Badminton clubs and training centres want a practice partner that keeps a rally going when no coach is free. The product is a badminton-playing mobile robot: it runs about its half of the court and returns shuttles with a racket. The hall's cameras track shuttle and robot, and a server sends each stroke by radio. The cameras read two coded plates on the robot's rear, which must face them throughout play.

It works indoors on a level, dusty floor. Club staff change rackets and batteries. Electronics must be reachable without removing the striking mechanism, and one person must be able to push a dead robot off court.

The maker is a small robot builder with general machining. No single tool may cost over €5,000, and two fitters assemble with hand tools.

| Need | Target or limit |
|---|---|
| Volume | 40 a year |
| Works cost | at most €20,000 |
| Mass | 50 kg |
| Supply | 48 V battery |
| Base, plan view | within 1,100 x 1,100 mm |
| Travel, any direction, body not turning | 5 m/s, gained at 5 m/s² |
| Speed at the strings' centre | 25 m/s |
| Height of the strings' centre | 0.4 to 1.9 m |
| Its reach from the robot's centre | 1.2 m |
| Play per charge | 1 hour |
| Battery change | one person, no tools |
| Racket | strung, head 250 x 200 mm, 7 mm shaft |
| Coded plates | two, 188 mm square, upright, centres at least 600 mm apart |
| Emergency stop | button and radio; IEC 60204-1 category 0; stopped within 6 m from full speed |

## Design

**What a rally asks of the machine**

The plates must face the rear, so the body cannot turn before it runs. The stroke is the other hard case: a fast arm high up tries to tip the base. I size loads for 57.3 kg, my estimate for the whole robot, although the target is 50.

**Staying upright while changing direction**

1. *Four wheels, each steered and driven, on an X of beams.* Two driven wheels with castors would have to turn the body first. Here a wheel turns through 90° in 90/1,400 = 0.06 s at full steering speed. Three wheels on the same 530 mm radius tip about a line only 265 mm from the centre: 562 N x 0.265 = 149 N m. Four at 750 mm spacing give 562 x 0.375 = 211 N m. I estimate the hardest stroke at 190 N m, so three lose; capped to 137, it would still tip them at the 50 kg target, where they resist 50 x 9.81 x 0.265 = 130 N m.

2. *The drive sits in the wheel.* A 175 mm wheel hangs on one leg, with its 6:1 planetary gear and part of its motor inside the rim, so it steers in a small circle. At 4,200°/s it runs 11.7 x 0.55 = 6.4 m/s. The peak of 12 N m gives 12/0.0875 = 137 N a wheel.

3. *One small drive, used again.* The same 70 mm motor serves wheels, steering and shoulder, nine times a robot. Eight of them share one gear set. The cost limit decides this: 360 equal motors a year instead of three small batches.

4. *A bolted frame.* A welded X would need a jig and machining after welding. Sawn T-slot beams, 80 x 40, are bolted between a 5 mm deck and a 2 mm belly plate. The 10 mm steering plate is the weak section. With all the weight on two wheels, 281 N x 80 mm + 197 N x 208 mm = 63 N m acts on 42 x 10²/6 = 700 mm³, or 91 MPa. 6061-T6 yields at 240 MPa or more, but endures only about 97 MPa of reversed load, and less at screw holes. So fatigue isn't shown: it must be worked out from the direction changes, and the plate thickened if it fails.

**Getting 25 m/s at the strings**

5. *Two axes share the speed.* A wrist alone would need 25/0.775 = 32 rad/s, and its end stop would meet 19 J. I add waist and wrist swing; with the boom at 45° they give 10 x 1.24 + 24 x 0.775 = 31 m/s. Shoulder and tilt set the height, and twist sets the racket's face.

6. *Waist: a 115 mm motor with 9:1 planetary gear.* An 80:1 strain-wave gear on the small motor would turn at 5.5 rad/s and leave about 25 m/s, with nothing spare; with the swing capped as below, only 5.5 x 1.24 + 20.4 x 0.775 = 22.6 m/s.

7. *Shoulder: the small motor with that 80:1 gear.* It is slow but strong, and this motor weighs 264 g against the waist's 1,286 g.

8. *Boom: carbon tube, 50 x 30 x 2.* Its 560 mm weigh 265 g; aluminium of that section would weigh 304 mm² x 560 mm x 2.7 g/cm³ = 460 g. The end fittings are bonded in and cross-bolted.

9. *Wrist: three bought actuators*, with gears, encoders and drivers inside. At 40 a year, developing three more small drives would not pay.

| Axis | Needs | Has, rated / peak, N m |
|---|---|---|
| Waist | 1.7 kg m² to 10 rad/s in a quarter turn: 54 | 37 / 103 |
| Shoulder | 3.7 kg at the boom's tip: 24 held; 92 in a stroke (estimate) | 45 / 126 |
| Tilt | 1.45 kg taken at the racket's axis, 0.16 m out: 2.3 held | 10 / 30 |
| Swing | 0.037 kg m² to 24 rad/s in 45°: 14 | 6 / 18 |
| Twist | 0.0005 kg m² to 26 rad/s in 20 ms: 0.7 | 1.2 / 4 |
| Steering | 281 N x 0.7 x 12.5 mm: 2.5 | 4.3 / 12 |

The steering bearing sees 197 N x 0.212 m = 42 N m. On its 64 mm roller circle that is about 1.3 kN, and with weight and side force added still under 2 kN, against a rating of 20.9 kN.

**Power through turning joints, and a stop without software**

10. *Cables.* Steering turns endlessly, so each corner has a slip ring on its axis, and a tube that turns with the leg keeps the lead off the spinning shaft. The waist turns only ±150°, so a hanging loop takes the twist. The arm's lead then runs inside the boom.

11. *Stopping.* Button and radio receiver both act on a two-channel safety relay. It drops the main contactor and lays 0.47 ohm across the drives' rail, so the wheel motors brake themselves. Waist and shoulder have spring brakes. Wheel brakes would hold a dead robot fast, so there are none.

12. *Battery low at the rear.* The 116 mm wide pack slides out through a 136 mm opening after one plug and one strap.

**Making forty a year**

- Beams and posts: sawn profile, drilled or tapped.
- Deck, belly, side plates and tray: laser-cut 5052; the deck is thick enough to tap.
- Drive housings, caps and rims: turned 6061. Each housing's stator and bearing seats are bored in one chucking.
- Ring gears: tempered 42CrMo4, shaped with a pinion cutter, since a broach 144 mm across would break the tool limit. Suns and planets: hobbed and case-hardened 16MnCr5.
- Boom fittings and wrist brackets: milled 7075, for low weight far out.
- Turret and shoulder covers: printed PA12, since moulds would break the tool limit.
- Outrigger covers: 160 alike a year, so vacuum-formed ABS with 1° draft.
- Tyres: moulded natural rubber, bonded on.
- Bought: motors, bearings, strain-wave set, slip rings, wrist actuators, carbon tubes, battery, computer, safety parts and racket.

**Assembly and service**

1. Bolt beams, deck, belly plate and posts together.
2. Build four wheel modules on the bench and screw them under the beams.
3. Fit electrics, tray and battery, then the lower covers and coded plates.
4. Bolt the waist drive onto the posts; add shoulder, boom and wrist.
5. Clamp in the racket with its tube. Two collar screws release it. Racket and tube are bonded together, so a club keeps its spares as such pairs.
6. Slide on hood and rear panel. They part at the waist axis and come off with the arm in place.

**Check against the brief**

- Volume, 40 a year: these processes suit it, but the hours for machining, printing and fitting are still to be worked out. The gear cutters, tyre mould and forming tool are not yet costed against the €5,000 limit.
- Two fitters with hand tools: open. Rotor hubs are shrunk on and planet pins pressed in, so the maker must allow a heater and a hand press, or these joints must change.
- Cost: not costed. The shared drive, printed covers and bolted frame serve it.
- Mass: missed, about 57 kg against 50. Frame, drives and covers must together lose 7.3 kg, and the base then resists only 50 x 9.81 x 0.375 = 184 N m. Or would the buyer take 57 kg?
- Supply: met, 48 V.
- Base: met, 938 x 954 mm with the wheels at any angle.
- Travel: speed met; the drive's 6.4 m/s is capped to 5, as below. Acceleration to be tested; at a grip of 0.7 the loaded pair gives its full 2 x 137 N and the other pair about 67 N, so 341/57.3 = 6.0 m/s².
- String speed: 31 m/s by calculation, 26 with the cap below, to be tested.
- Height: met. Boom upright gives 730 + 660 + 775 = 2,165 mm. Boom at 10° with the racket 50° below level gives 730 + 115 + 103 - 594 = 354 mm.
- Reach: met with the strings about 1 m up, 650 + 775 = 1,425 mm; at 1.9 m up it is only about 860 mm. The buyer must say whether 1.2 m is meant at every height; if so, this is a miss and the arm must grow.
- One hour: to be tested; 960 Wh allows 960 W on average.
- Battery change and racket: met, with one plug and one strap, and a 250 x 200 mm head on a 7 mm shaft.
- Plates: met, 750 mm apart.
- Emergency stop: category 0 by wiring; about 5 m from 6.4 m/s is an estimate without wheel slip, to be tested.
- Access: met for computer, power board and relays; a drive's own board needs that drive opened. Pushing by hand: to be tested, slowly, because the motors still brake.
- Dusty floor: not shown. The wheel drives' sockets have gaskets, but the belly plate's air slots have no filters; add them or prove the electronics in dust. Gaining 5 m/s² takes a grip of 5/9.81 = 0.51, to be measured on such a floor.

Weak spots:

- At full speed the hardest stroke would use nearly all the margin against tipping, and an emergency stop at 5 m/s brakes with about 6 m/s² at first, where 9 tips the base: that alone takes 211 x 6/9 = 141 N m. So the controller strikes only while the base stands, and the drivers of waist and swing cap the stroke's 10 and 24 rad/s at 85%, which is 8.5 and 20.4, for about 190 x 0.85² = 137 N m. From 6.4 m/s the emergency stop would take 141 x 6.4/5 = 180 N m, almost all that a 50 kg base resists, so the wheel drivers cap travel at 5 m/s. A tethered test must include an emergency stop at 5 m/s and one in mid-stroke. Standing still for each stroke costs time, so a trial rally must show that the robot still reaches the shuttles.
- A dead robot can roll on a slope, so it must stay on the level floor that the brief gives it.
- Folded, the racket can reach boom or turret; the controller refuses such poses.
- A full-speed swing would carry 10.7 J into a 10 J buffer, and the racket's tube would have to take the rest. Capped, it carries 10.7 x 0.85² = 7.7 J.
- The waist has the same 10 J buffers, and at its capped 8.5 rad/s would carry 1.7 x 8.5²/2 = 61 J into one. So its driver slows it over the last 30° before each stop to 3.4 rad/s, which leaves 1.7 x 3.4²/2 = 9.8 J; at the peak of 103 N m that takes (61 - 10)/103 = 0.5 rad, or 28°. The tethered test must include this. If that driver fails, the stop can break. An emergency stop cuts its power too, and the spring brake alone, at 6 x 9 = 54 N m, needs 61/54 = 1.1 rad, or 65°, and up to 17° more for the 35 ms in which it closes. This stays open until stop and buffers can take the full 61 J.

The model that follows hasn't lost the 7.3 kg yet. Nor does it have the speed caps, the waist's slow-down or the refusal of folded poses, and its notes still allow full-speed strokes while coasting; all this must be set in the controls first. We can't release it until it has kept a rally going with strokes only from a standing base, the speed caps have passed their tipping test, the steering plate's fatigue life and a waist stop for 61 J are proven, and the mass is down to 50 kg or you have accepted 57.

design.py (build123d, millimetres) builds the pieces and their assembly, and ends with product, the parts list, where each made piece names the folder of its shop programs. Its other words: bodies: what moves as one, the first standing still; joins: how the copies of a body hold; joints: a tree, each at 0 in the pose drawn; stops: copies that meet at the end of a range; couples: gears, screws, belts and cables; rolls: how it runs on the floor; cables: drawn only; order: each copy with the way it comes from, and how far; show: about six seconds of the product at work; along: threaded on before the wire is fixed; yearly: how many are made in a year; spec: the ratings, loads, sizes and flows of such a product; drives: what moves each axis; tools: tool points with their payload; tolerances: datums, sizes and fits that matter, by piece. Part 1 of 5:

FILE: design.py
"""Badminton robot: an X chassis on four steered and driven wheels, a turret, and a five-axis racket arm."""
import functools
import math
from collections import namedtuple

from build123d import *


# ---------------------------------------------------------------- axes and pose
TRACK = 750  # between the steering axes, both ways
WHEEL_D, WHEEL_W = 175, 50
SHOULDER_Z = 730
BOOM_L, BOOM_X = 660, -15  # J2 to J3; the boom runs left of the waist axis
WRIST_L = 160  # J3 to the racket's axis
RACKET_L = 900  # J4 axis to the racket's tip
WAIST, LIFT, TILT, SWING, ROLL = 25, 52, 91, 76, -23  # J1 from ahead, J2 from level, J3 from the boom's line, J4 from the right, J5 from upright
CORNERS = {"front left": (135, -80), "rear left": (225, -80), "front right": (45, 100), "rear right": (315, 100)}  # bearing of the outrigger, and of its leg
REACH = TRACK / math.sqrt(2)  # waist axis to a steering axis

# ---------------------------------------------------------------- screws and fits
PITCH = {2.5: 0.45, 3: 0.5, 4: 0.7, 5: 0.8, 6: 1, 8: 1.25}
CLEAR = {2.5: 2.9, 3: 3.4, 4: 4.5, 5: 5.5, 6: 6.6, 8: 9}
SINK = {3: 6, 4: 8, 5: 10, 6: 11, 8: 15}  # counterbores
CAP_HEAD = {2.5: (4.5, 2), 3: (5.5, 2.5), 4: (7, 3), 5: (8.5, 4), 6: (10, 5), 8: (13, 6)}  # ISO 4762: head, key
BUTTON_HEAD = {2.5: (4.7, 1.5, 1.5), 3: (5.7, 1.65, 2), 4: (7.6, 2.2, 2.5), 5: (9.5, 2.75, 3), 6: (10.5, 3.3, 4), 8: (14, 4.4, 5)}  # ISO 7380: head, height, key
PLAY = 0.04  # off a pilot or a bonded seat
TIGHT = 0.03  # of a grommet or seal in its hole
HUB_TIGHT, BIG_HUB_TIGHT, PIN_TIGHT, BIG_PIN_TIGHT = 0.035, 0.045, 0.025, 0.04  # rotor hubs are shrunk on; planet pins, u6 and x6 in H7, are pressed in
NIP = 0.2  # under a flange, so that its screws clamp the bearing's split ring
FLOAT = 0.2  # end play of a rotor's rear bearing
SNUG = 0.015  # off the seat of a small ball bearing, N7
LEAD = 0.4  # lead-in chamfer
BACKLASH = 0.06
CUP_TIGHT = 0.012  # off the seat of a drawn needle cup, N6
DOWEL_ZONE = 0.02  # position of the reamed holes for the shoulder's pairs of dowels

# ---------------------------------------------------------------- end stops, a little beyond the controller's limits
WAIST_STOP, LIFT_STOPS, WRIST_STOP = 152, (9, 121), 115
BUFFER, LONG_BUFFER, BUFFER_STUD = (15, 10), (15, 15), 6  # urethane on an M4 stud; the long one, of waist and swing, takes 10 J at 3.4 kN
STOP_DOWEL, STOP_DOWEL_HOLES, STOP_DOWEL_OUT = (4, 10), (3.98, 4.02), 4  # two each take the blow on the waist's lug and block: pressed into one piece, sliding in the other
PEG_D, PEG_HOLE, BUMPER = 6, 5.97, (12, 6)  # urethane sleeve on a hardened pin, which is pressed in

# ---------------------------------------------------------------- leads and plugs
BRANCH_D, HEAVY_D, SIGNAL_D = 6, 8, 2.5  # 4 x 1.3 mm2 with a CAN pair, and 2 x 4 mm2, FEP cores; brakes, encoders and the waist's CAN pair
BARE_D = 5.2  # a branch's cores without their sheath
# The small drivers' supply plugs are housings for crimp contacts, 2 across. A lead that passes a joint is drawn through with its contacts on, one behind the other,
# and they are then clicked into the housing
PLUG, MOTOR_PLUG, WAIST_PLUG, WAIST_MOTOR_PLUG = (19, 4.4, 14), (11.5, 5.2, 15), (15.5, 8.2, 22), (21.5, 8.2, 22)
WRIST_PLUG, BIG_PLUG = (16, 6, 17), (26, 20, 17)
SOCKET, SIDE_EXIT = 6, 3.5  # a plug's nose; a lead leaves an angled plug this far from its end
# Right-angle sockets and their land patterns; lengths count ahead of the pins. body: width, from, to; pins: places across, hole; legs: across, ahead, hole; tab of the board: width, length
Header = namedtuple("Header", "plug body pins legs tab")
HEADERS = {"Supply": Header(PLUG, (21.6, -1, 8.9), ([3 * k - 7.5 for k in range(6)], 1), (5.35, 4.32, (3, 3)), (24, 8)),  # Micro-Fit 43650-0600
           "Motor": Header(MOTOR_PLUG, (14, 4.2, 13.2), ((-3.5, 0, 3.5), 1.9), (6.5, 10, (1, 1)), (18, 12)),  # MR30PW-M
           "Waist supply": Header(WAIST_PLUG, (15.5, 2.2, 16.4), ((-3.6, 3.6), 2.7), (6.75, 6, (1.7, 0.6)), (34, 9)),  # XT60PW-M; the CAN socket stands beside it
           "Waist motor": Header(WAIST_MOTOR_PLUG, (21.5, 2.2, 16.4), ((-6, 0, 6), 2.7), (9.75, 6, (1.7, 0.6)), (26, 9))}  # MR60PW-M
WAIST_CAN_AT = 12.6  # across the supply's tab
HOLDER_W, HOLDER_WALL, HOLDER_FOOT, HOLDER_SCREWS = 10, 2.2, 4, (-13, 13)  # a holder bridges each plug of the wrist's moving leads, and is tied to the sheath
HOLDER_BRIDGE, HOLDER_END, TIE_Z, TIE = WRIST_PLUG[2] - SOCKET + 0.1, 30, 18.5, (2.5, 1)  # heights above the actuator; the tie's strap
TIE_SEAT = HOLDER_W - 1
HOLDER_NECK = [(BRANCH_D, HOLDER_BRIDGE), (HOLDER_W - 0.2, HOLDER_BRIDGE), (HOLDER_W - 0.2, TIE_Z - 1.5), (TIE_SEAT, TIE_Z - 1.5), (TIE_SEAT, TIE_Z + 1.5), (HOLDER_W, TIE_Z + 1.5), (HOLDER_W, HOLDER_END - 7),
               (13, HOLDER_END), (9.5, HOLDER_END), (7, HOLDER_END - 4), (BRANCH_D, HOLDER_END - 8)]  # flared, so that the lead bends gently

# ---------------------------------------------------------------- small drive (wheels, steering, J2 motor); z = 0 at the output bearing's outer face
MODULE, SUN_T, PLANET_T, RING_T = 0.8, 18, 36, 90  # 6 to 1
ORBIT = MODULE * (SUN_T + PLANET_T) / 2
OUT_BEARING = (50, 80, 13, 64.3, 4.9)  # crossed rollers: bore, outside, width, their circle and size
ROTOR_BEARING = (12, 21, 5)  # 6801
MOTOR = (70, 10, 20, 51, 40, 2, 18, 20)  # stator, stack, over the windings, air gap, rotor bore, rim, slots, poles
DRIVE_D, RING_PCD, OUT_PCD, CAP_PCD, CAP_D, DOME_D = 96, 88, 36, 79, 88, 58
NOSE_Z, LIP_D, NOSE_SINK = -2.5, 72, 4.2
RING_Z, FLANGE_Z, PLANET_Z, PLANET_W, SUN_Z = 14.5, 21.5, 14.8, 8, 15
FRONT_Z, STACK_Z, MAGNET_Z, PORT_Z, BOARD_Z, BACK_Z, REAR_Z = 26.5, 37.5, 50.5, 54, 58, 62, 64
CAP_T, CAP_TOP, DOME_TOP = 3, 71, 75
PORT_D, PORT = 7, 60  # the stator's lead leaves by a grommet and plugs in from outside; angles as seen on the driver board
BOARD_D, BOARD_BORE, BOARD_PCD, BOARD_T = 69, 20, 62, 1.6
TABS = {"supply": 0, "motor": 120, "signals": 180, "onward": 240}  # the board's sockets stand on tabs, in notches of the housing's rim
WHEEL_TABS = {name: TABS[name] for name in ("supply", "motor")}  # a wheel drive runs in the open: it has no spare notch or socket, and its two are sealed
PIN_R, SIGNAL_TAB = 37, (18, 5)  # the sockets' pins lie on this radius
NOTCH_ROOM, NOTCH_Z = 2, 51  # beside a tab; the notches' floor
GASKET_T, GASKET_R = 3, {"Supply": 38.5, "Motor": 40.5}  # closed-cell foam round socket and tab, drawn as cut
GASKET_OVER, GASKET_GRIP = 0.6, {"Supply": 0.4, "Motor": 0.6}  # it is larger than its notch, and its window smaller than the socket, by so much a side
GASKET_SLIT = 0.8  # takes the tab's edges
PAD_T, LAND_D = 0.5, 32  # insulating thermal pad; the cap bears on it from this diameter outward
MAGNET = (20, 30, 5)  # encoder ring; 50 to 60 mT in the plane of the sensor, 2 above its edge
REAR_PCD = 48  # slip ring or brake
GUARD = (6.5, 0.5)  # tube that keeps the cable off the sun shaft
GUARD_TOP = CAP_TOP + 6
CLAMP_HUB, CLAMP_SLIT, CLAMP_SCREW_AT = (22, 6.2), 1, (-2.5, 6.5, 3.2)  # the rotors of slip rings and waist encoder are clamped on their tubes: 0.3 N m on the screw holds 1 N m
SLIP_D, SLIP_H, SLIP_FLANGE = 40, 19, (56, 3)
BRAKE_D, BRAKE_H, BRAKE_BORE = 56, 20, 8

# Turned pieces are listed as (diameter, z) round their section; a third number is a chamfer.
NOSE = [(LIP_D, NOSE_Z), (DRIVE_D, NOSE_Z, LEAD), (DRIVE_D, RING_Z, LEAD), (OUT_BEARING[1], RING_Z, LEAD), (OUT_BEARING[1], 0), (LIP_D, 0)]
RING = [(70.6, 13), (80 - PLAY, 13, LEAD), (80 - PLAY, RING_Z + NIP), (DRIVE_D, RING_Z + NIP, LEAD), (DRIVE_D, FLANGE_Z, LEAD), (80 - PLAY, FLANGE_Z), (80 - PLAY, 23, LEAD), (70.6, 23)]
CARRIER = [(6.6, 2.3), (OUT_BEARING[0], 2.3, LEAD), (OUT_BEARING[0], 13), (58, 13), (58, RING_Z, LEAD), (6.6, RING_Z)]
PIN_HOLE = 5
NEEDLES, SHIM = (6, 10, PLANET_W, 12), (6.1, 12, 0.2)  # HK0608: bore, outside, width, needles; DIN 988, between planet and carrier
PIN = [(0, 6.5), (PIN_HOLE + PIN_TIGHT, 6.5, LEAD), (PIN_HOLE + PIN_TIGHT, RING_Z), (NEEDLES[0], RING_Z), (NEEDLES[0], 23, 0.5), (11, 23), (11, 24.2), (0, 24.2)]  # race h6
PLANET = [(NEEDLES[1] - CUP_TIGHT, 0, 0.3), (MODULE * (PLANET_T + 2), 0), (MODULE * (PLANET_T + 2), PLANET_W), (NEEDLES[1] - CUP_TIGHT, PLANET_W, 0.3)]
SUN = [(7.5, SUN_Z), (MODULE * (SUN_T + 2), SUN_Z), (MODULE * (SUN_T + 2), FRONT_Z), (12, FRONT_Z), (12, REAR_Z + 5, LEAD), (7.5, REAR_Z + 5)]
HUB = [(12 - HUB_TIGHT, 31.5, 0.3), (14.5, 31.5), (14.5, 34), (43, 34), (43, 35.5), (40 - PLAY, 35.5), (40 - PLAY, 49.5, LEAD), (24, 49.5), (24, MAGNET_Z),
       (20 - PLAY, MAGNET_Z), (20 - PLAY, 55.5, LEAD), (14.5, 55.5), (14.5, REAR_Z - FLOAT), (12 - HUB_TIGHT, REAR_Z - FLOAT, 0.3)]
HOUSING = [(80, FLANGE_Z, LEAD), (DRIVE_D, FLANGE_Z, LEAD), (DRIVE_D, 27.5), (78, 27.5), (78, 49), (CAP_D, 49), (CAP_D, BACK_Z, LEAD), (70.05, BACK_Z, LEAD), (70.05, STACK_Z),
           (68, STACK_Z), (68, 31.5), (21 - SNUG, 31.5, LEAD), (21 - SNUG, FRONT_Z), (18, FRONT_Z), (18, 25), (80, 25)]
LAND_Z = BOARD_Z + BOARD_T + PAD_T
CAP_INSIDE = [(18, REAR_Z + 5), (21 - SNUG, REAR_Z + 5), (21 - SNUG, REAR_Z, LEAD), (LAND_D, REAR_Z), (LAND_D, LAND_Z, LEAD), (70, LAND_Z, LEAD), (70, BACK_Z), (CAP_D, BACK_Z), (CAP_D, BACK_Z + CAP_T, LEAD), (DOME_D, BACK_Z + CAP_T)]
MOTOR_CAP = [*CAP_INSIDE, (DOME_D, CAP_TOP, LEAD), (18, CAP_TOP)]
WHEEL_CAP = [*CAP_INSIDE, (DOME_D, DOME_TOP, 1), (0, DOME_TOP), (0, 70), (18, 70)]

# ---------------------------------------------------------------- wheel and leg
WHEEL_DRIVE_X = -17  # the wheel drive's z = 0, from the steering axis
RIM_D, RIM_Z = 146, -WHEEL_DRIVE_X - WHEEL_W / 2
RIM = [(0, RIM_Z), (RIM_D, RIM_Z, LEAD), (RIM_D, RIM_Z + WHEEL_W, LEAD), (RIM_D - 7, RIM_Z + WHEEL_W), (RIM_D - 7, RIM_Z + 4), (60, RIM_Z + 4), (60, 0), (50 - PLAY, 0), (50 - PLAY, 2, LEAD), (0, 2)]
WINDOWS, WINDOW_D, WINDOW_PCD = 12, 20, 116
TREADS, TYRE_EDGE = 48, 9
STEER_Z = 205.5  # the steering drive's z = 0
LEG_X, LEG_T, LEG_W, LEG_BOSS = WHEEL_DRIVE_X + BACK_Z, 12, 56, 96
TURN_Z, TURN_T = -14.5, 10  # turning plate, under the steering drive
LEG_H = STEER_Z + TURN_Z - WHEEL_D / 2
LEG_FOOT, LEG_GAP, LEG_LIP = (14, 18), 16, (3, 2)  # the leg's foot reaches in under the turning plate, on both sides of the cable; a lip sets its heading
LEG_SCREWS = [(LEG_T / 2, y) for y in (-18, 0, 18)] + [(6 - LEG_FOOT[0], y) for y in (-18, 18)]  # from the leg's inner face
PLATE_TAIL, PLATE_SCREWS = 150, (-80, -130)  # steering plate, from its axis toward the turret

# ---------------------------------------------------------------- frame
CELL = 40  # T-slot profile 40 x 40 and 80 x 40, slot 8
SLOT = [(4.1, 20), (4.1, 17.5), (11, 17.5), (11, 12.8), (4.4, 6.2)]  # half a slot, from the cell's centre
LIP, CORE_D = 2.5, 6.8
BEAM_Z, BEAM_FROM, BEAM_TO = 213, 42, 476
NUT_L, NUT_W, NUT_H = 18, 15, {5: 5, 8: 8}  # slot nuts; the height by thread
STUD = {3: 4, 4: 5, 5: 10}  # male end of a standoff
WASHER = (5.3, 15, 1.2)  # ISO 7093 M5; bridges the slot
DECK_T, BELLY_T, DECK = 5, 2, (330, 450, 80)
DECK_Z = BEAM_Z + CELL + DECK_T
DECK_SCREWS, BELLY_SCREWS = (150, 200), (70, 120)  # along a beam
POST, POST_TOP = 87, 597
CRUSH_SLEEVE, CRUSH_HOLE, POST_WASHER = (8.4, 14, CELL), 14.2, (8.4, 24, 2)  # round each post's bolt, in the beam's hollow; ISO 7093 M8
SHEAR_T, SHEAR_Z, SHEAR_H, SHEAR_ROWS = 3, 300, 220, (20, 200)
NUT_BAR_END = 10  # a tapped bar in each front post takes the grip's screws, and hangs on the shear plate's upper screw
BATTERY, BATTERY_Y, TRAY_T, TRAY_WALL, TRAY_FEET = (116, 150, 172), -112, 2, 45, 30
TRAY_HOLES = [(x, y) for x in (-40, 40) for y in (-55, 45)]
TRAY_LIP, LIP_TABS = 30, (16, 50)  # the pack seats on two tabs, one on each side of the strap
HANDLE, HANDLE_AT = (14, 32, 100), (36, 72)  # on the pack's rear face
STRAP_W, STRAP_T, BATTERY_PAD = 25, 1.5, 6
COMPUTER, COMPUTER_Y, DAMPER = (120, 130, 55), 38, (15, 10)
COMPUTER_HOLES = [(x, COMPUTER_Y + y) for x in (-40, 40) for y in (-73, 73)]
CONTACTOR_AT, FUSE_AT, CONVERTER_AT, SHUNT_AT, RELAY_AT, RADIO_AT = (0, 182), (0, -205), (78, 163), (125, 0), (-88, 0), (-78, 163)
BRAKE_RELAY_AT, RESISTOR_AT = (0, 138), (-145, 0, 90)  # a third number turns the unit
UNITS = {"Contactor": CONTACTOR_AT, "Main fuse": FUSE_AT, "Converter": CONVERTER_AT, "Shunt regulator": SHUNT_AT, "Safety relay": RELAY_AT, "Radio stop": RADIO_AT,
         "Brake relay": BRAKE_RELAY_AT, "Brake resistor": RESISTOR_AT}
EAR = 32  # each unit has two screws, this far from its middle
POWER_BOARD, POWER_HOLES, POWER_Z, POWER_FEET = (150, 100), (120, 90), 410, 8
BRANCHES = {"front right": (-62, -18), "rear right": (-62, 18), "front left": (62, -18), "rear left": (62, 18), "waist": (-24, 36), "shunt": (0, 36), "arm": (24, 36)}  # plugs on the power board
SHUNT_FUSE, FUSE_PEG = 19, 2.4  # the large fuse holder stands this far below its plug, on a peg
STUDS = {"minus": (46, -41), "plus": (30, -41), "to contactor": (12, -41), "from contactor": (-12, -41)}
SMALL_PLUGS = {"stop": (44, 43), "coil": (-30, -43), "converter": (-44, -43), "brake relay": (-44, -33), "computer": (-44, 43)}
CABLE_WINDOW_Z = 484
SKIRT_SCREWS = [(152, 48), (88, 205)]

# ---------------------------------------------------------------- waist drive; z = 0 at the bearing's top face and points down
WAIST_Z = 616
BIG_MODULE, BIG_PLANET_T, BIG_RING_T = 1, 63, 144  # 9 to 1
BIG_ORBIT = BIG_MODULE * (SUN_T + BIG_PLANET_T) / 2
WAIST_BEARING, BIG_ROTOR_BEARING = (80, 120, 16, 99, 6.1), (15, 28, 7)  # crossed rollers; 6902
BIG_MOTOR = (115, 25, 38, 87, 72, 2.8, 24, 28)
BASE_D, BASE_T, BASE_EAR, BASE_STEP, CLAMP_D, BIG_PILOT = 180, 25, 44, 4, 142, 154
STOP_R, WAIST_LUG, BUFFER_R = 80, (20, 15, 15), 78.5  # a lug under the turntable's front meets the buffers of a block at the base's rear
LUG_DOWELS, BLOCK_DOWELS = (-6.3, 6.3), (-8, 8)
BIG_RING_PCD, BIG_CAP_PCD, BIG_OUT_PCD, CLAMP_PCD, DOWEL_PCD = 162, 125, 60, 131, 60
BIG_PLANET_Z, BIG_PLANET_W, BIG_SUN_Z, BIG_FLANGE_Z = 26.3, 10, 26.5, 35.5
BIG_FRONT_Z, BIG_STACK_Z, BIG_MAGNET_Z, BIG_PORT_Z, BIG_BOARD_Z, BIG_BACK_Z, BIG_REAR_Z, BIG_CAP_TOP = 41, 56, 85.5, 89, 93, 97, 99, 108
BIG_CAP_D, BIG_CLOCK = 134, -90  # the supply's socket faces the front
BIG_BOARD_D, BIG_BOARD_PCD, BIG_PIN_R, BIG_NOTCH_Z = 114, 84, 61, 84
BIG_TABS = {name: TABS[name] for name in ("supply", "motor", "signals")}
BIG_LAND_Z = BIG_BOARD_Z + BOARD_T + PAD_T
BIG_BRAKE_D, BIG_BRAKE_H, BIG_BRAKE_BORE, BIG_BRAKE_PCD = 80, 30, 14, 72
ENCODER_Z, ENCODER_H = BIG_CAP_TOP + BIG_BRAKE_H, 13  # absolute encoder on the guard tube, which turns with the output
BIG_GUARD, BIG_PIN_HOLE, BIG_NEEDLES, BIG_SHIM = (8, 0.5), 7, (8, 12, BIG_PLANET_W, 15), (8.1, 14, 0.2)  # HK0810; DIN 988
CLAMP = [(108, -4), (CLAMP_D, -4, LEAD), (CLAMP_D, -NIP), (119, -NIP), (119, 0), (108, 0)]
CONNECTOR = [(30, -14), (44 - PLAY, -14, LEAD), (44 - PLAY, -12), (94, -12, LEAD), (94, 0), (80, 0), (80, 10, LEAD), (30, 10)]
BIG_CARRIER = [(8.1, 10.3), (80, 10.3, LEAD), (80, 16), (96, 16), (96, 26, LEAD), (8.1, 26)]
BIG_PIN = [(0, 17.2), (BIG_PIN_HOLE + BIG_PIN_TIGHT, 17.2, LEAD), (BIG_PIN_HOLE + BIG_PIN_TIGHT, 26), (BIG_NEEDLES[0], 26), (BIG_NEEDLES[0], 36.5, 0.5), (14, 36.5), (14, 38), (0, 38)]  # race h6
BIG_PLANET = [(BIG_NEEDLES[1] - CUP_TIGHT, 0, 0.3), (BIG_MODULE * (BIG_PLANET_T + 2), 0), (BIG_MODULE * (BIG_PLANET_T + 2), BIG_PLANET_W), (BIG_NEEDLES[1] - CUP_TIGHT, BIG_PLANET_W, 0.3)]
BIG_RING = [(142.2, 23.5), (BIG_PILOT - PLAY, 23.5, LEAD), (BIG_PILOT - PLAY, BASE_T), (172, BASE_T, LEAD), (172, BIG_FLANGE_Z, LEAD), (BIG_PILOT - PLAY, BIG_FLANGE_Z), (BIG_PILOT - PLAY, 37, LEAD), (142.2, 37)]
BIG_SUN = [(9.5, BIG_SUN_Z), (BIG_MODULE * (SUN_T + 2), BIG_SUN_Z), (BIG_MODULE * (SUN_T + 2), BIG_FRONT_Z), (15, BIG_FRONT_Z), (15, BIG_REAR_Z + 7.5, LEAD),
           (BIG_BRAKE_BORE - 0.02, BIG_REAR_Z + 7.5), (BIG_BRAKE_BORE - 0.02, BIG_CAP_TOP + 12, LEAD), (9.5, BIG_CAP_TOP + 12)]
BIG_HUB = [(15 - BIG_HUB_TIGHT, 48, 0.3), (18.5, 48), (18.5, 52), (76, 52), (76, 54), (72 - PLAY, 54), (72 - PLAY, 83, LEAD), (24, 83), (24, BIG_MAGNET_Z),
           (20 - PLAY, BIG_MAGNET_Z), (20 - PLAY, 90.5, LEAD), (18, 90.5), (18, BIG_REAR_Z - FLOAT), (15 - BIG_HUB_TIGHT, BIG_REAR_Z - FLOAT, 0.3)]
BIG_HOUSING = [(BIG_PILOT, BIG_FLANGE_Z, LEAD), (172, BIG_FLANGE_Z, LEAD), (172, 43), (123, 43), (123, 84), (BIG_CAP_D, 84), (BIG_CAP_D, BIG_BACK_Z, LEAD), (115.05, BIG_BACK_Z, LEAD), (115.05, BIG_STACK_Z),
               (112, BIG_STACK_Z), (112, 48), (28 - SNUG, 48, LEAD), (28 - SNUG, BIG_FRONT_Z), (23, BIG_FRONT_Z), (23, 39.5), (BIG_PILOT, 39.5)]
BIG_CAP = [(23, BIG_REAR_Z + 7), (28 - SNUG, BIG_REAR_Z + 7), (28 - SNUG, BIG_REAR_Z, LEAD), (LAND_D + 8, BIG_REAR_Z), (LAND_D + 8, BIG_LAND_Z, LEAD), (115, BIG_LAND_Z, LEAD), (115, BIG_BACK_Z), (BIG_CAP_D, BIG_BACK_Z),
           (BIG_CAP_D, BIG_BACK_Z + CAP_T, LEAD), (BIG_BRAKE_D, BIG_BACK_Z + CAP_T), (BIG_BRAKE_D, BIG_CAP_TOP, LEAD), (23, BIG_CAP_TOP)]

# ---------------------------------------------------------------- shoulder
TABLE_D, TABLE_Z, TABLE_T = 188, 628 - SHOULDER_Z, 8
TABLE_BORE, TABLE_RECESS = 12, 2.5
BUSH = [(BRANCH_D, -2), (16, -2), (16, 0), (TABLE_BORE + TIGHT, 0), (TABLE_BORE + TIGHT, 12, 1), (BRANCH_D, 12)]  # grips the arm's cable, which twists below it
RIB_X, RIB_L, RIB_H = (-37, 8), 104, 20  # the uprights are screwed to its flanks
HORN_Y, HORN_W, HORN_TOP = 44, 16, -32  # a horn at each end of the rib takes the uprights' second row of screws, and a buffer
LANE_X, LANE_Z = -14, -63  # left of this the front horn is cut down, for the boom's cable
RIB_ROWS, RIB_DOWEL_Z = (-85, -49), -71  # each dowel hole is reamed right through, and serves both uprights
RIB_SCREWS = [[(-HORN_Y, RIB_ROWS[0]), (HORN_Y, RIB_ROWS[0]), (-HORN_Y, RIB_ROWS[1])], [(y, z) for y in (-HORN_Y, HORN_Y) for z in RIB_ROWS]]  # motor side, gear side
MOTOR_UPRIGHT_T, J2_MOTOR_X, J2_CLOCK, UPRIGHT_PORT_Z = 10, -23.5, 30, -61
UPRIGHT_PORT_D, GROMMET_HOLES = 20, [(BRANCH_D, -4.5, 1), (BRANCH_D, 4.5, 1), (SIGNAL_D, 0, -6)]  # each cable, and its place in the port
SCALE, SCALE_SINK, READ_GAP, READER_D, READER_PCD = (25, 49, 2), 1, 0.2, 74, 64  # absolute encoder: its ring lies in the boom hub, its reader on the motor upright
J2_BEARING_X, GEAR_X, GEAR_PCD, FLEX_X, SPLINE_X = 10, 24.5, 93, 30, 51.8
SPLINE = (85, 10, 75, 63.5)  # strain wave set 25: circular spline, its width, bolt circle, pitch circle
FLEX_PCD, FLEX_BOSS, WAVE_L, WAVE_BORE = 30, 5.3, 15.2, 11
SEAL = (13, 22, 5)  # DIN 3760; keeps the gear's grease in
TAIL_BEARING, TAIL_X, TAIL_FLOAT = (8, 16, 5), 67.5, 0.8  # 688; it slides on the shaft, which the motor's bearings locate
COVER_X = TAIL_X + 2.5
GEAR_HOUSING = [(72, 23), (80 - PLAY, 23, LEAD), (80 - PLAY, GEAR_X + NIP), (102, GEAR_X + NIP, LEAD), (102, 38, LEAD), (92, 38), (92, SPLINE_X + 4, LEAD), (85.03, SPLINE_X + 4, LEAD), (85.03, SPLINE_X), (67, SPLINE_X), (67, 28), (72, 28)]
GEAR_COVER = [(0, TAIL_X + 6), (13, TAIL_X + 6), (13, TAIL_X + 5), (16 - SNUG, TAIL_X + 5), (16 - SNUG, TAIL_X, 0.3), (62, TAIL_X), (62, SPLINE_X + 10), (85.03, SPLINE_X + 10), (85.03, SPLINE_X + 8, LEAD), (92, SPLINE_X + 8),
              (92, COVER_X, LEAD), (26, COVER_X), (26, COVER_X + 6, LEAD), (0, COVER_X + 6)]
JOURNAL_END, NOSE_FLATS, NOSE_ROOM, FLEX_SEAT, FLEX_PILOT = 20.7, 37.4, 0.3, 40, (20, 3)
HUB_RING_PCD, HUB_RING_TOP = 44, 27.5
HUB_RING = [(36, 21), (49.9, 21, LEAD), (49.9, 23), (58, 23), (58, HUB_RING_TOP, LEAD), (36, HUB_RING_TOP)]
J2_SHAFT = [(0, J2_MOTOR_X - 83), (BRAKE_BORE - 0.02, J2_MOTOR_X - 83, LEAD), (BRAKE_BORE - 0.02, J2_MOTOR_X - REAR_Z - 5.5), (12, J2_MOTOR_X - REAR_Z - 5.5, LEAD), (12, J2_MOTOR_X - FRONT_Z), (13, J2_MOTOR_X - FRONT_Z),
            (13, SPLINE_X, LEAD), (WAVE_BORE - 0.02, SPLINE_X), (WAVE_BORE - 0.02, TAIL_X - TAIL_FLOAT), (8, TAIL_X - TAIL_FLOAT), (8, TAIL_X + 5, LEAD), (0, TAIL_X + 5)]
KEYS = {"wave": (4, 11, SPLINE_X + 7.5, WAVE_BORE / 2 - 2.5), "brake": (2, 8, J2_MOTOR_X - 77, BRAKE_BORE / 2 - 1.2),  # DIN 6885: width, length, place, floor of the seat
        "waist": (2, 8, BIG_CAP_TOP + 6, BIG_BRAKE_BORE / 2 - 1.2)}  # a small size, for the hollow shaft

# ---------------------------------------------------------------- boom and wrist
BOOM, BOOM_WALL, BOND = (30, 50), 2, 0.1
BOOM_FROM, BOOM_TO, BOOM_LEFT, HUB_R = 45, BOOM_L - 55, BOOM_X - BOOM[0] / 2, 30
TENON, TENON_SIZE, CROSS_BOLT, CROSS_BOLT_Y = 60, [size - 2 * (BOOM_WALL + BOND) for size in BOOM], 40, 14
CHANNEL_W, CHANNEL_X, CHANNEL_R, CHANNEL_BACK = 9, -18, 20, 8  # cable way through the end fittings
J3_D, J3_X, J3_PCD, J3_OUT = 62, (-72, 13), 53, (38, 10, 27)  # output: diameter, height, bolt circle
SEAT_D, SEAT_WALL = 72, 5
TILT_PEG_R, SWING_STOP_PCD, SWING_STOP_T, SWING_EAR_T = 40, 58, 4, 10
SWING_BUFFER_R, SWING_LUG = 44, (14, 10, 18)  # a lug under the hand plate meets the swing's buffers
CHEEK_X, CHEEK_T, CHEEK_R, SHELF_Z, SHELF_T, SHELF_SCREWS = 22, 8, 33, 46, 8, (-22, 0, 22)
J4_D, J4_H, J4_PCD, J4_OUT = 70, 64, 40, (36, 4, 26)
HAND_BOSS = (42, 4)  # lifts the hand plate over the swing stop
HAND_Z, HAND_T, HAND_W, HAND_END, HAND_SCREWS = SHELF_Z + SHELF_T + J4_H + 3 + HAND_BOSS[1] - WRIST_L, 6, 46, 61, (-11, 11)
POST_T, HAND_DOWELS, HAND_DOWEL = 8, (-4.5, 4.5), (3, 14)  # J5 upright and racket support; dowels and pilots keep the tube's two seats in line within 0.1
J5_PILOT, J5_RECESS, PILOT_PLAY = (30, 2), (12, 2), 0.02  # on the roll actuator's face, and in its output
J5_D, J5_H, J5_PCD, J5_OUT = 46, 45, 37, (26, 9, 20)
TUBE, TUBE_FROM, TUBE_TO = (12, 1), -46, 495
TUBE_PIN, TUBE_NOTCH = -43, (3.05, 5.5)  # a notch in the tube's end straddles the coupling's pin, and sets the racket's face
COLLAR, JAW_SLIT = (14, 28, 8), (3, 12)  # two collars close the slit ends of coupling and sleeve; with them slack the racket pulls out with its tube
SUPPORT_BEARING = (15, 24, 5)  # 6802
SUPPORT_SEAT = 23.98  # N7
COUPLING_FLANGE, COUPLING_END = -48, -24
COUPLING = [(0, -53.8), (J5_RECESS[0] - PILOT_PLAY, -53.8, 0.3), (J5_RECESS[0] - PILOT_PLAY, -52), (26, -52, LEAD), (26, COUPLING_FLANGE), (COLLAR[0] - PLAY, COUPLING_FLANGE),
            (COLLAR[0] - PLAY, COUPLING_END, 0.3), (12.05, COUPLING_END, 0.3), (12.05, TUBE_FROM), (0, TUBE_FROM)]
SLEEVE = [(12.05, 41), (COLLAR[0] - PLAY, 41, 0.3), (COLLAR[0] - PLAY, 55), (15, 55, 0.3), (15, HAND_END), (17, HAND_END), (17, HAND_END + 5, LEAD), (12.05, HAND_END + 5, LEAD)]
FERRULE = [(7.1, TUBE_TO - 25), (9.9, TUBE_TO - 25, LEAD), (9.9, TUBE_TO), (12, TUBE_TO), (12, TUBE_TO + 6), (9.5, TUBE_TO + 20), (7.1, TUBE_TO + 20)]
HEAD, HEAD_SECTION, SHAFT_D, STRING, STRING_PITCH = (250, 200), (6, 10), 7, 0.7, (10, 8.5)

# ---------------------------------------------------------------- covers
WALL, SEAM = 3, 0.5
SKIRT_Z, OUTRIGGER_TOP, TURRET_TOP = 200, 290, 625
OUTRIGGER_W, OUTRIGGER_EDGE, OUTRIGGER_SEAM, DIMPLE = 159.8, 18, 330, 462
DIMPLE_D, FLUTE_W, FLUTE_STEP = 12, 7, 0.2
ROOT_W, ROOT_T = 12, 2  # raised collar where an outrigger leaves the turret
DRAFT = 1  # of the outriggers' flanks
OUTRIGGER_END, COVER_FEET = REACH + OUTRIGGER_W, 35
COVER_SEAT = CELL + WASHER[2] + COVER_FEET
KNOB_D, KNOB_H = 80, 9  # cap over the slip ring
SKIRT_ROWS = [(SKIRT_Z, 178, -242, 242, 80), (OUTRIGGER_TOP, 174, -236, 236, 80)]  # z, half width, rear, front, corner
TURRET_ROWS = [SKIRT_ROWS[1], (370, 169, -220, 231, 79), (450, 162, -203, 219, 76), (520, 155, -187, 202, 73), (580, 147, -172, 177, 70), (TURRET_TOP, 139, -161, 140, 66)]
TURRET_EDGE, NECK_D = 8, 186
LAP, LAP_Z, HOOD_PAD = 8, 545, (POST, 102)  # hood and rear panel part at the waist axis and slide out from under the shoulder
BAND_UPPER = [(86, 195), (80, 290), (54, 385), (4, 462), (-62, 519), (-125, 550), (-190, 561), (-270, 562)]  # y, z
BAND_LOWER = [(-52, 195), (-66, 290), (-96, 385), (-140, 452), (-180, 482), (-220, 490), (-270, 491)]
BAND_T = 2  # its feet stay on the skirts
OPENING, OPENING_TOP = 136, 476
REAR_FEET, REAR_SEAT = {320: 110, 460: 80}, 9  # a screw at each corner of the opening: its height, and its standoff from the post
VENTS, VENT_Z, VENT, VENT_LEAN = {"hood": (130, 111, 92, 73), "rear": (-106, -125)}, 350, (36, 8), 115
GRIP_AT, GRIP, GRIP_LEAN = (62, 446), (128, 34), 126
GRIP_RIM, GRIP_UNDERCUT = (6, 2.5), 8  # the cup is wider than its opening, so that the fingers hook behind the rim
GRIP_FOOT, GRIP_FLOOR, GRIP_SCREWS = POST + CELL / 2 + SHEAR_T, 116.5, (402, 424)  # each grip is screwed to a post
HOOD_FEET = 80  # standoffs from the front posts
STOP_Z, STOP_HOLE, STOP_BOSS = 585, 16.2, (34, 10, 7)  # collar: diameter, height of the seat, and of the rim above it
ANTENNA_AT, ANTENNA = (-110, 72), (36, 8)
MARKER, MARKER_T, MARKER_Y, MARKER_Z, MOUNT = 188, 2, 115, 202, (70, 50)
MOUNT_Z = 240
DRUM_R, DRUM_Z, DRUM_EDGE = (98, 88), (629 - SHOULDER_Z, 826 - SHOULDER_Z), 8
BARREL_R, BARREL_X, BARREL_EDGE, BARREL_BLEND, BOOM_SLOT = 78, -126, 5, 8, (-38, 8)
STRIP_X, STRIP_SCREWS = (-52, 26), [(x, z) for x in (-45, 18) for z in (-78, 79)]
DRUM_LEAN = math.degrees(math.atan2(DRUM_R[0] - DRUM_R[1], DRUM_Z[1] - DRUM_Z[0]))
DRUM_SCREWS = {"left": (140, 220), "right": (-40, 40)}

UP, DOWN = (Align.CENTER, Align.CENTER, Align.MIN), (Align.CENTER, Align.CENTER, Align.MAX)
CUT = Mode.SUBTRACT


# ================================================================ sketches and features that recur
def polar(r, degrees):
    return r * math.cos(math.radians(degrees)), r * math.sin(math.radians(degrees))


def chamfered(profile):
    """The corners (radius, z) of a turned section, with its chamfers."""
    corners = [Vector(p[0] / 2, p[1]) for p in profile]
    points = []
    for k, (p, here) in enumerate(zip(profile, corners)):
        near = (corners[k - 1], corners[(k + 1) % len(corners)])
        points += [here + (n - here).normalized() * p[2] for n in near] if len(p) > 2 else [here]
    return [(p.X, p.Y) for p in points]


def outline(points, plane=Plane.XY):
    with BuildSketch(plane) as sketch:
        add(Face(Wire.make_polygon(points)))
    return sketch.sketch


def turned(profile):
    return outline(chamfered(profile), Plane.XZ)


def annulus(bore, outside, z=0):
    with BuildSketch(Plane.XY.offset(z)) as sketch:
        Circle(outside / 2)
        Circle(bore / 2, mode=CUT)
    return sketch.sketch


def bolt_circle(pcd, count, z=0, first=None, down=False):
    """Places on a bolt circle, half a pitch off the x axis; their z points out of the face."""
    first = 180 / count if first is None else first
    return [Pos(*polar(pcd / 2, first + 360 * k / count), z) * Rot(180 * down, 0, 0) for k in range(count)]


def drill(places, d, depth):
    with Locations(*places):
        Cylinder(d / 2, depth, align=DOWN, mode=CUT)


def tap(places, d, depth):
    """Blind tapped holes, with the tap drill three pitches deeper."""
    drill(places, d, depth)
    drill(places, round(d - PITCH[d] + 0.01, 1), depth + 3 * PITCH[d])


def counterbore(places, d, depth, sink):
    drill(places, CLEAR[d], depth)
    drill(places, SINK[d], sink)


def dowel_holes(places, d, depth):
    """Blind reamed holes for dowels that go in by depth, with the drill a little deeper."""
    drill(places, d, depth + 0.3)
    drill(places, round(d - 0.2, 1), depth + 0.9)


def involute(module, teeth, tip, root, thinner, turn=0):
    """For each tooth of 20 degrees, four points up one flank and four down the other."""
    pitch, angle = module * teeth / 2, math.radians(20)
    base = pitch * math.cos(angle)
    unwound = lambda r: math.tan(math.acos(min(base / r, 1))) - math.acos(min(base / r, 1))
    half = lambda r: math.degrees((math.pi * module / 2 - thinner) / (2 * pitch) + unwound(pitch) - unwound(r))
    foot = max(base, root + 0.1 * module)
    radii = (root, foot, (foot + tip) / 2, tip)
    return [[polar(r, turn + 360 * k / teeth - half(r)) for r in radii] + [polar(r, turn + 360 * k / teeth + half(r)) for r in radii[::-1]] for k in range(teeth)]


def gear_outline(module, teeth, z):
    flanks = involute(module, teeth, module * (teeth / 2 + 1.02), module * (teeth / 2 - 1.25), BACKLASH)
    line, arc = Edge.make_line, Edge.make_three_point_arc
    rim = [e for k, p in enumerate(flanks) for e in (line(flanks[k - 1][7], p[0]), line(*p[0:2]), arc(*p[1:4]), line(*p[3:5]), arc(*p[4:7]), line(*p[6:8]))]
    with BuildSketch(Plane.XY.offset(z)) as sketch:
        add(Face(Wire(rim)))
    return sketch.sketch


def ring_teeth(module, teeth, planet_teeth):
    """Corners of the broach that cuts a ring gear."""
    flanks = involute(module, teeth, module * (teeth / 2 + 1.25), module * (teeth / 2 - 1), -BACKLASH, 180 / teeth * (1 - planet_teeth % 2))
    return [p[k] for p in flanks for k in (0, 2, 3, 4, 5, 7)]


def profile_section(cells):
    """Outline and hollows of T-slot profile, one or two cells wide."""
    h, shift = CELL / 2, CELL / 2 * (cells - 1)
    slot = SLOT + [(-u, v) for u, v in SLOT[::-1]]
    top = [(x + u, v) for x in sorted({shift, -shift}, reverse=True) for u, v in slot]
    half = [(shift + h, h - 2), (shift + h - 2, h), *top, (2 - shift - h, h), (-shift - h, h - 2), *[(-shift - v, u) for u, v in slot]]
    hollows = [[(sx * (shift + u), sy * v) for u, v in ((12.8, 12.8), (18.2, 12.8), (18.2, 17.2), (17.2, 18.2), (12.8, 18.2))] for sx in (-1, 1) for sy in (-1, 1)]
    if cells == 2:
        side = [(7.2, -18.2), (7.2, -12), (13.8, -5.4), (13.8, 5.4), (7.2, 12), (7.2, 18.2)]
        hollows.append(side + [(-u, -v) for u, v in side])
    return half + [(-u, -v) for u, v in half], hollows, sorted({shift, -shift})


def profile_sketch(cells):
    outer, hollows, cores = profile_section(cells)
    with BuildSketch() as sketch:
        add(outline(outer))
        for hollow in hollows:
            add(outline(hollow), mode=CUT)
        with Locations(*[(x, 0) for x in cores]):
            Circle(CORE_D / 2, mode=CUT)
    return sketch.sketch


def keyhole(radius, width, length, plane, corner=3):
    """A round end at the origin with a straight arm along +x."""
    with BuildSketch(plane) as sketch:
        Circle(radius)
        Rectangle(length, width, align=(Align.MIN, Align.CENTER))
        if width < 2 * radius:
            fillet(sketch.vertices().filter_by_position(Axis.X, 1, radius - 0.01), 8)
        if corner:
            fillet(sketch.vertices().group_by(Axis.X)[-1], corner)
    return sketch.sketch


def hanging(z=0):
    """A plane at height z whose x points along the piece's -y, for uprights that stand on their foot."""
    return Plane((0, 0, z), x_dir=(0, -1, 0), z_dir=(0, 0, 1))


def edge_places(y, across, z):
    """Places on the edge of an upright at that y, pointing out of it."""
    return [Pos(x, y, z) * Rot(-90 if y > 0 else 90, 0, 0) for x in across]


# ================================================================ drives: made pieces
def make_nose():
    with BuildPart() as nose:
        revolve(turned(NOSE), Axis.Z)
        counterbore(bolt_circle(RING_PCD, 6, NOSE_Z, down=True), 3, RING_Z - NOSE_Z, NOSE_SINK)
    return nose.part


def ring_gear(profile, teeth, screws, size):
    with BuildPart() as ring:
        revolve(turned(profile), Axis.Z)
        extrude(outline(teeth), amount=profile[-1][1], dir=(0, 0, 1), mode=CUT)
        drill(screws, CLEAR[size], profile[-1][1])
    return ring.part


def make_ring_gear():
    return ring_gear(RING, ring_teeth(MODULE, RING_T, PLANET_T), bolt_circle(RING_PCD, 6, FLANGE_Z), 3)


def big_ring_screws(z, down=False):
    """Turned so that a driver passes the waist's sockets."""
    return bolt_circle(BIG_RING_PCD, 8, z, 30, down)


def make_waist_ring_gear():
    return ring_gear(BIG_RING, ring_teeth(BIG_MODULE, BIG_RING_T, BIG_PLANET_T), big_ring_screws(BIG_FLANGE_Z), 4)


def make_planet():
    with BuildPart() as planet:
        revolve(turned(PLANET), Axis.Z)
        extrude(gear_outline(MODULE, PLANET_T, 0), amount=PLANET_W, mode=Mode.INTERSECT)
    return planet.part


def make_waist_planet():
    with BuildPart() as planet:
        revolve(turned(BIG_PLANET), Axis.Z)
        extrude(gear_outline(BIG_MODULE, BIG_PLANET_T, 0), amount=BIG_PLANET_W, mode=Mode.INTERSECT)
        drill(bolt_circle(37, 6, BIG_PLANET_W), 13, BIG_PLANET_W)  # lightening
    return planet.part


def sun_shaft(profile, module):
    start, end = profile[0][1], profile[-1][1]
    with BuildPart() as sun:
        revolve(turned(profile), Axis.Z)
        extrude(gear_outline(module, SUN_T, start), amount=end - start, mode=Mode.INTERSECT)
    return sun.part


def make_sun_shaft():
    return sun_shaft(SUN, MODULE)


def make_waist_sun_shaft():
    with BuildPart() as sun:
        add(sun_shaft(BIG_SUN, BIG_MODULE))
        extrude(key_sketch("waist"), amount=5, mode=CUT)
    return sun.part


def plain_turned(profile):
    with BuildPart() as piece:
        revolve(turned(profile), Axis.Z)
    return piece.part


def make_planet_pin():
    return plain_turned(PIN)


def make_waist_planet_pin():
    return plain_turned(BIG_PIN)


def make_rotor_hub():
    return plain_turned(HUB)


def make_waist_rotor_hub():
    with BuildPart() as hub:
        revolve(turned(BIG_HUB), Axis.Z)
        drill(bolt_circle(48, 6, BIG_MAGNET_Z), 16, 40)  # lightening
    return hub.part


def make_carrier():
    with BuildPart() as carrier:
        revolve(turned(CARRIER), Axis.Z)
        drill(bolt_circle(2 * ORBIT, 3, RING_Z, 0), PIN_HOLE, 8.5)  # reamed
        drill(bolt_circle(2 * ORBIT, 3, RING_Z, 0), PIN_HOLE - 0.2, 9.6)
        drill(bolt_circle(OUT_PCD, 6, RING_Z), 4, RING_Z)  # tapped through
    return carrier.part


def make_waist_carrier():
    top = BIG_CARRIER[-1][1]
    with BuildPart() as carrier:
        revolve(turned(BIG_CARRIER), Axis.Z)
        drill(bolt_circle(2 * BIG_ORBIT, 3, top, 0), BIG_PIN_HOLE, 9)  # reamed
        drill(bolt_circle(2 * BIG_ORBIT, 3, top, 0), BIG_PIN_HOLE - 0.2, 9.6)
        drill(bolt_circle(BIG_OUT_PCD, 6, top), 6, top)  # tapped through
    return carrier.part


def port(radius, z):
    return Pos(radius, 0, z) * Rot(0, 90, 0)


def tab_size(tab, big=False):
    """Width of a driver board's tab, and the radius where it ends."""
    width, length = SIGNAL_TAB if tab == "signals" else HEADERS[header_name(tab, big)].tab
    return width, (BIG_PIN_R if big else PIN_R) + length


def header_name(tab, big=False):
    name = "Motor" if tab == "motor" else "Supply"
    return "Waist " + name.lower() if big else name


def notches(tabs, big=False):
    for tab, angle in tabs.items():
        with Locations(Rot(0, 0, BIG_CLOCK * big - angle) * Pos(0, 0, BIG_NOTCH_Z if big else NOTCH_Z)):
            Box(BIG_CAP_D, tab_size(tab, big)[0] + 2 * NOTCH_ROOM, 20, align=(Align.MIN, Align.CENTER, Align.MIN), mode=CUT)


def small_housing(tabs):
    with BuildPart() as housing:
        revolve(turned(HOUSING), Axis.Z)
        drill(bolt_circle(RING_PCD, 6, FLANGE_Z, down=True), 3, 6)  # tapped through the flange
        tap(bolt_circle(CAP_PCD, 6, BACK_Z), 4, 9)
        notches(tabs)
        drill([Rot(0, 0, -PORT) * port(CAP_D / 2, PORT_Z)], PORT_D, 12)
    return housing.part


def make_motor_housing():
    return small_housing(TABS)


def make_wheel_housing():
    return small_housing(WHEEL_TABS)


def make_waist_housing():
    with BuildPart() as housing:
        revolve(turned(BIG_HOUSING), Axis.Z)
        drill(big_ring_screws(BIG_FLANGE_Z, down=True), CLEAR[4], 8)
        tap(bolt_circle(BIG_CAP_PCD, 6, BIG_BACK_Z, 0), 4, 9)
        notches(BIG_TABS, big=True)
        drill([Rot(0, 0, BIG_CLOCK - PORT) * port(BIG_CAP_D / 2, BIG_PORT_Z)], PORT_D, 12)
    return housing.part


def make_motor_cap():
    with BuildPart() as cap:
        revolve(turned(MOTOR_CAP), Axis.Z)
        drill(bolt_circle(CAP_PCD, 6, CAP_TOP), CLEAR[4], 12)
        drill(bolt_circle(BOARD_PCD, 3, CAP_TOP), 2.5, 12)  # tapped through, for the driver board
        drill(bolt_circle(REAR_PCD, 3, CAP_TOP, 0), 3, CAP_TOP - LAND_Z)  # tapped through
    return cap.part


def make_wheel_cap():
    with BuildPart() as cap:
        revolve(turned(WHEEL_CAP), Axis.Z)
        drill(bolt_circle(CAP_PCD, 6, CAP_TOP), CLEAR[4], 12)
        drill(bolt_circle(BOARD_PCD, 3, CAP_TOP), 2.5, 12)  # tapped through, for the driver board
    return cap.part


def make_waist_cap():
    with BuildPart() as cap:
        revolve(turned(BIG_CAP), Axis.Z)
        drill(bolt_circle(BIG_CAP_PCD, 6, BIG_CAP_TOP, 0), CLEAR[4], 14)
        drill(bolt_circle(BIG_BOARD_PCD, 3, BIG_CAP_TOP, 60 + BIG_CLOCK), 2.5, 14)  # tapped through, for the driver board
        drill(bolt_circle(BIG_BRAKE_PCD, 3, BIG_CAP_TOP, 0), 4, 14)  # tapped through
    return cap.part


def lands(header, play=0):
    """The holes of a socket, whose pins lie on the y axis; with play, the pins and legs that go into them."""
    (pins, hole), (across, ahead, leg) = header.pins, header.legs
    with BuildSketch() as sketch:
        with Locations(*[(0, y) for y in pins]):
            Circle((hole - play) / 2)
        with Locations((ahead, -across), (ahead, across)):
            if leg[0] > leg[1]:
                SlotOverall(leg[0] - play, leg[1] - play)
            else:
                Circle((leg[0] - play) / 2)
    return sketch.sketch


def round_board(d, pcd, thick, tabs=(), big=False):
    with BuildPart() as board:
        with BuildSketch() as plan:
            Circle(d / 2)
            if tabs:
                for tab, angle in tabs.items():
                    Rectangle(*tab_size(tab, big)[::-1], rotation=angle, align=(Align.MIN, Align.CENTER))
                fillet(plan.vertices(), 1)
            Circle(BOARD_BORE / 2, mode=CUT)
            for tab in tabs:
                if tab != "signals":
                    add(lands(HEADERS[header_name(tab, big)]).moved(Rot(0, 0, tabs[tab]) * Pos(BIG_PIN_R if big else PIN_R, 0)), mode=CUT)
        extrude(amount=thick)
        drill(bolt_circle(pcd, 3, thick), 2.7, thick)
    return board.part


def make_driver_board():
    return round_board(BOARD_D, BOARD_PCD, BOARD_T, TABS)


def make_wheel_driver_board():
    return round_board(BOARD_D, BOARD_PCD, BOARD_T, WHEEL_TABS)


def make_waist_driver_board():
    return round_board(BIG_BOARD_D, BIG_BOARD_PCD, BOARD_T, BIG_TABS, big=True)


def gasket(name):
    """Fills a wheel drive's notch round tab and socket; y counts from the driver board's back."""
    header, back, grip = HEADERS[name], BOARD_Z + BOARD_T, GASKET_GRIP[name]
    width, roof, floor = header.tab[0] + 2 * NOTCH_ROOM, back - BACK_Z, back - NOTCH_Z
    with BuildPart() as seal:
        with BuildSketch():
            with Locations((0, (roof + floor) / 2)):
                Rectangle(width + 2 * GASKET_OVER, floor - roof + 2 * GASKET_OVER)
            with Locations((0, grip)):
                for across, height in ((header.tab[0], GASKET_SLIT), (header.body[0], BOARD_T + header.plug[1] - 2 * grip)):
                    Rectangle(across - 2 * grip, height, align=(Align.CENTER, Align.MIN), mode=CUT)
        extrude(amount=GASKET_T)
    return seal.part

def make_supply_gasket():
    return gasket("Supply")


def make_motor_gasket():
    return gasket("Motor")


def make_thermal_pad():
    return round_board(BOARD_D, BOARD_PCD, PAD_T)


def make_waist_thermal_pad():
    return round_board(BIG_BOARD_D, BIG_BOARD_PCD, PAD_T)


def tube(size, length, z=0):
    with BuildPart() as piece:
        extrude(annulus(size[0] - 2 * size[1], size[0], z), amount=length)
    return piece.part


def make_guard_tube():
    return tube(GUARD, GUARD_TOP - CARRIER[0][1], CARRIER[0][1])


def make_waist_guard_tube():
    start = 12
    return tube(BIG_GUARD, ENCODER_Z + GUARD_TOP - CAP_TOP - start, start)


# ================================================================ wheel module
def make_rim():
    with BuildPart() as rim:
        revolve(turned(RIM), Axis.Z)
        drill(bolt_circle(WINDOW_PCD, WINDOWS, 0), WINDOW_D, -RIM_Z)
        counterbore(bolt_circle(OUT_PCD, 6, RIM_Z, down=True), 4, 2 - RIM_Z, 4.2)
    return rim.part


def make_tyre():
    with BuildPart() as tyre:
        with BuildSketch(Plane.XZ):
            with Locations((RIM_D / 2 + 0.05, 0)):
                Rectangle((WHEEL_D - RIM_D) / 2 - 0.05, WHEEL_W, align=(Align.MIN, Align.CENTER))
            fillet(vertices().group_by(Axis.X)[-1], TYRE_EDGE)
        revolve(axis=Axis.Z)
        with PolarLocations(WHEEL_D / 2, TREADS, 180 / TREADS):
            Box(2, 1.5, WHEEL_W, mode=CUT)  # sipes
    return tyre.part


def make_leg():
    with BuildPart() as leg:
        extrude(keyhole(LEG_BOSS / 2, LEG_W, LEG_H, Plane.XY, corner=0), amount=LEG_T)
        drill([Pos(0, 0, LEG_T)], DOME_D + 1, LEG_T)
        drill([Rot(180, 0, 0)], CAP_D + 0.05, CAP_T)  # pilots the drive
        counterbore(bolt_circle(CAP_PCD, 6, LEG_T), 4, LEG_T, 3)
        with Locations(*[(LEG_H, side * (LEG_W + LEG_GAP) / 4, 0) for side in (-1, 1)]):
            Box(LEG_FOOT[1], (LEG_W - LEG_GAP) / 2, LEG_FOOT[0], align=(Align.MAX, Align.CENTER, Align.MAX))
        tap([Pos(LEG_H, y, x) * Rot(0, 90, 0) for x, y in LEG_SCREWS], 5, 13)
    return leg.part


def make_turning_plate():
    with BuildPart() as plate:
        extrude(keyhole(32, LEG_W, LEG_X + LEG_T + LEG_LIP[0], Plane.XY.offset(TURN_Z - LEG_LIP[1]), corner=2), amount=TURN_T + LEG_LIP[1])
        with Locations((LEG_X + LEG_T, 0, TURN_Z)):
            Box(2 * LEG_W, 2 * LEG_W, LEG_LIP[1], align=(Align.MAX, Align.CENTER, Align.MAX), mode=CUT)
        with Locations((0, 0, TURN_Z)):
            Cylinder(30, -TURN_Z, align=UP)  # clamps the bearing's inner ring
            Cylinder((OUT_BEARING[0] - PLAY) / 2, 2 - TURN_Z, align=UP)
        drill([Pos(0, 0, 2)], 22, 2 - TURN_Z)  # cable
        counterbore(bolt_circle(OUT_PCD, 6, TURN_Z, down=True), 4, 2 - TURN_Z, 6.5)
        counterbore([Pos(LEG_X + x, y, TURN_Z + TURN_T) for x, y in LEG_SCREWS], 5, TURN_T, 5)
    return plate.part


def make_steering_plate():
    tail = BEAM_Z - STEER_Z
    with BuildPart() as plate:
        extrude(keyhole(50, 2 * CELL, PLATE_TAIL, Plane((0, 0, NOSE_Z), x_dir=(-1, 0, 0), z_dir=(0, 0, 1)), corner=8), amount=tail - NOSE_Z)
        with Locations((0, 0, NOSE_Z)):
            Cylinder(50, RING_Z - NOSE_Z, align=UP)
        drill([Pos(0, 0, RING_Z)], OUT_BEARING[1], RING_Z)
        drill([Pos(0, 0, 0)], LIP_D, -NOSE_Z)
        counterbore(bolt_circle(RING_PCD, 6, NOSE_Z, down=True), 3, RING_Z - NOSE_Z, NOSE_SINK)
        with BuildSketch(Plane.XY.offset(tail)):
            with Locations((sum(PLATE_SCREWS) / 2 + 5, 0)):
                SlotOverall(80, 20)  # lightening
        extrude(amount=NOSE_Z - tail, mode=CUT)
        drill([Pos(x, y, tail) for x in PLATE_SCREWS for y in (-CELL / 2, CELL / 2)], CLEAR[8], tail - NOSE_Z)
    return plate.part


# ================================================================ frame
def make_beam():
    with BuildPart() as beam:
        extrude(profile_sketch(2), amount=BEAM_TO - BEAM_FROM)
        drill([Pos(0, CELL / 2, POST * math.sqrt(2) - BEAM_FROM) * Rot(-90, 0, 0)], CRUSH_HOLE, CELL)  # the sleeve of the post's bolt
    return beam.part


def make_post():
    length = POST_TOP - DECK_Z
    with BuildPart() as post:
        extrude(profile_sketch(1), amount=length)
        drill([Pos(0, 0, length), Rot(180, 0, 0)], 8, 24)  # tapped
    return post.part


def along_beams(radii, across):
    return [tuple((Rot(0, 0, bearing) * Pos(r, y)).position)[:2] for bearing, _ in CORNERS.values() for r in radii for y in across]


def four_ways(points):
    return [(sx * x, sy * y) for x, y in points for sx in (-1, 1) for sy in (-1, 1)]


def on_deck(x, y, turn=0):
    return Pos(x, y, DECK_Z) * Rot(0, 0, turn)


def ears(*units):
    return [tuple((on_deck(*unit) * Pos(side * EAR, 0)).position)[:2] for unit in units for side in (-1, 1)]


DECK_TAPPED = [(x, BATTERY_Y + y) for x, y in TRAY_HOLES] + COMPUTER_HOLES + ears(*UNITS.values()) + four_ways(SKIRT_SCREWS)


def make_deck():
    with BuildPart() as deck:
        with BuildSketch():
            RectangleRounded(*DECK)
            with Locations(*four_ways([(POST, POST)]), *along_beams(DECK_SCREWS, (-CELL / 2, CELL / 2))):
                Circle(CLEAR[8] / 2, mode=CUT)
            with Locations((0, COMPUTER_Y)):
                RectangleRounded(60, 100, 12, mode=CUT)  # air to the computer
            with Locations((0, BATTERY_Y)):
                RectangleRounded(50, 130, 12, mode=CUT)
        extrude(amount=DECK_T)
        drill([Pos(x, y, DECK_T) for x, y in DECK_TAPPED], 4, DECK_T)  # tapped through
    return deck.part


def make_belly_plate():
    with BuildPart() as belly:
        with BuildSketch():
            RectangleRounded(*DECK)
            with Locations(*four_ways([(POST, POST)]), *along_beams(BELLY_SCREWS, (-CELL / 2, CELL / 2))):
                Circle(CLEAR[8] / 2, mode=CUT)
            with Locations(*[(0, s * y) for s in (-1, 1) for y in range(130, 200, 20)]):
                SlotOverall(110, 8, mode=CUT)  # air inlets
        extrude(amount=BELLY_T)
    return belly.part


def shear_outline():
    with BuildSketch() as sketch:
        with Locations((0, SHEAR_H / 2)):
            RectangleRounded(2 * POST + CELL - 10, SHEAR_H, 6)
            RectangleRounded(110, 60, 15, mode=CUT)
        with Locations((0, CABLE_WINDOW_Z - SHEAR_Z), (0, SHEAR_H + SHEAR_Z - CABLE_WINDOW_Z)):
            SlotOverall(110, 30, mode=CUT)
        with Locations(*[(x, y) for x in (-POST, POST) for y in SHEAR_ROWS]):
            Circle(CLEAR[5] / 2, mode=CUT)
    return sketch.sketch


def make_shear_plate():
    with BuildPart() as plate:
        extrude(shear_outline(), amount=SHEAR_T)
        drill([Pos(x, z - SHEAR_Z, SHEAR_T) for x in (-POST, POST) for z in GRIP_SCREWS], CLEAR[5], SHEAR_T)
    return plate.part
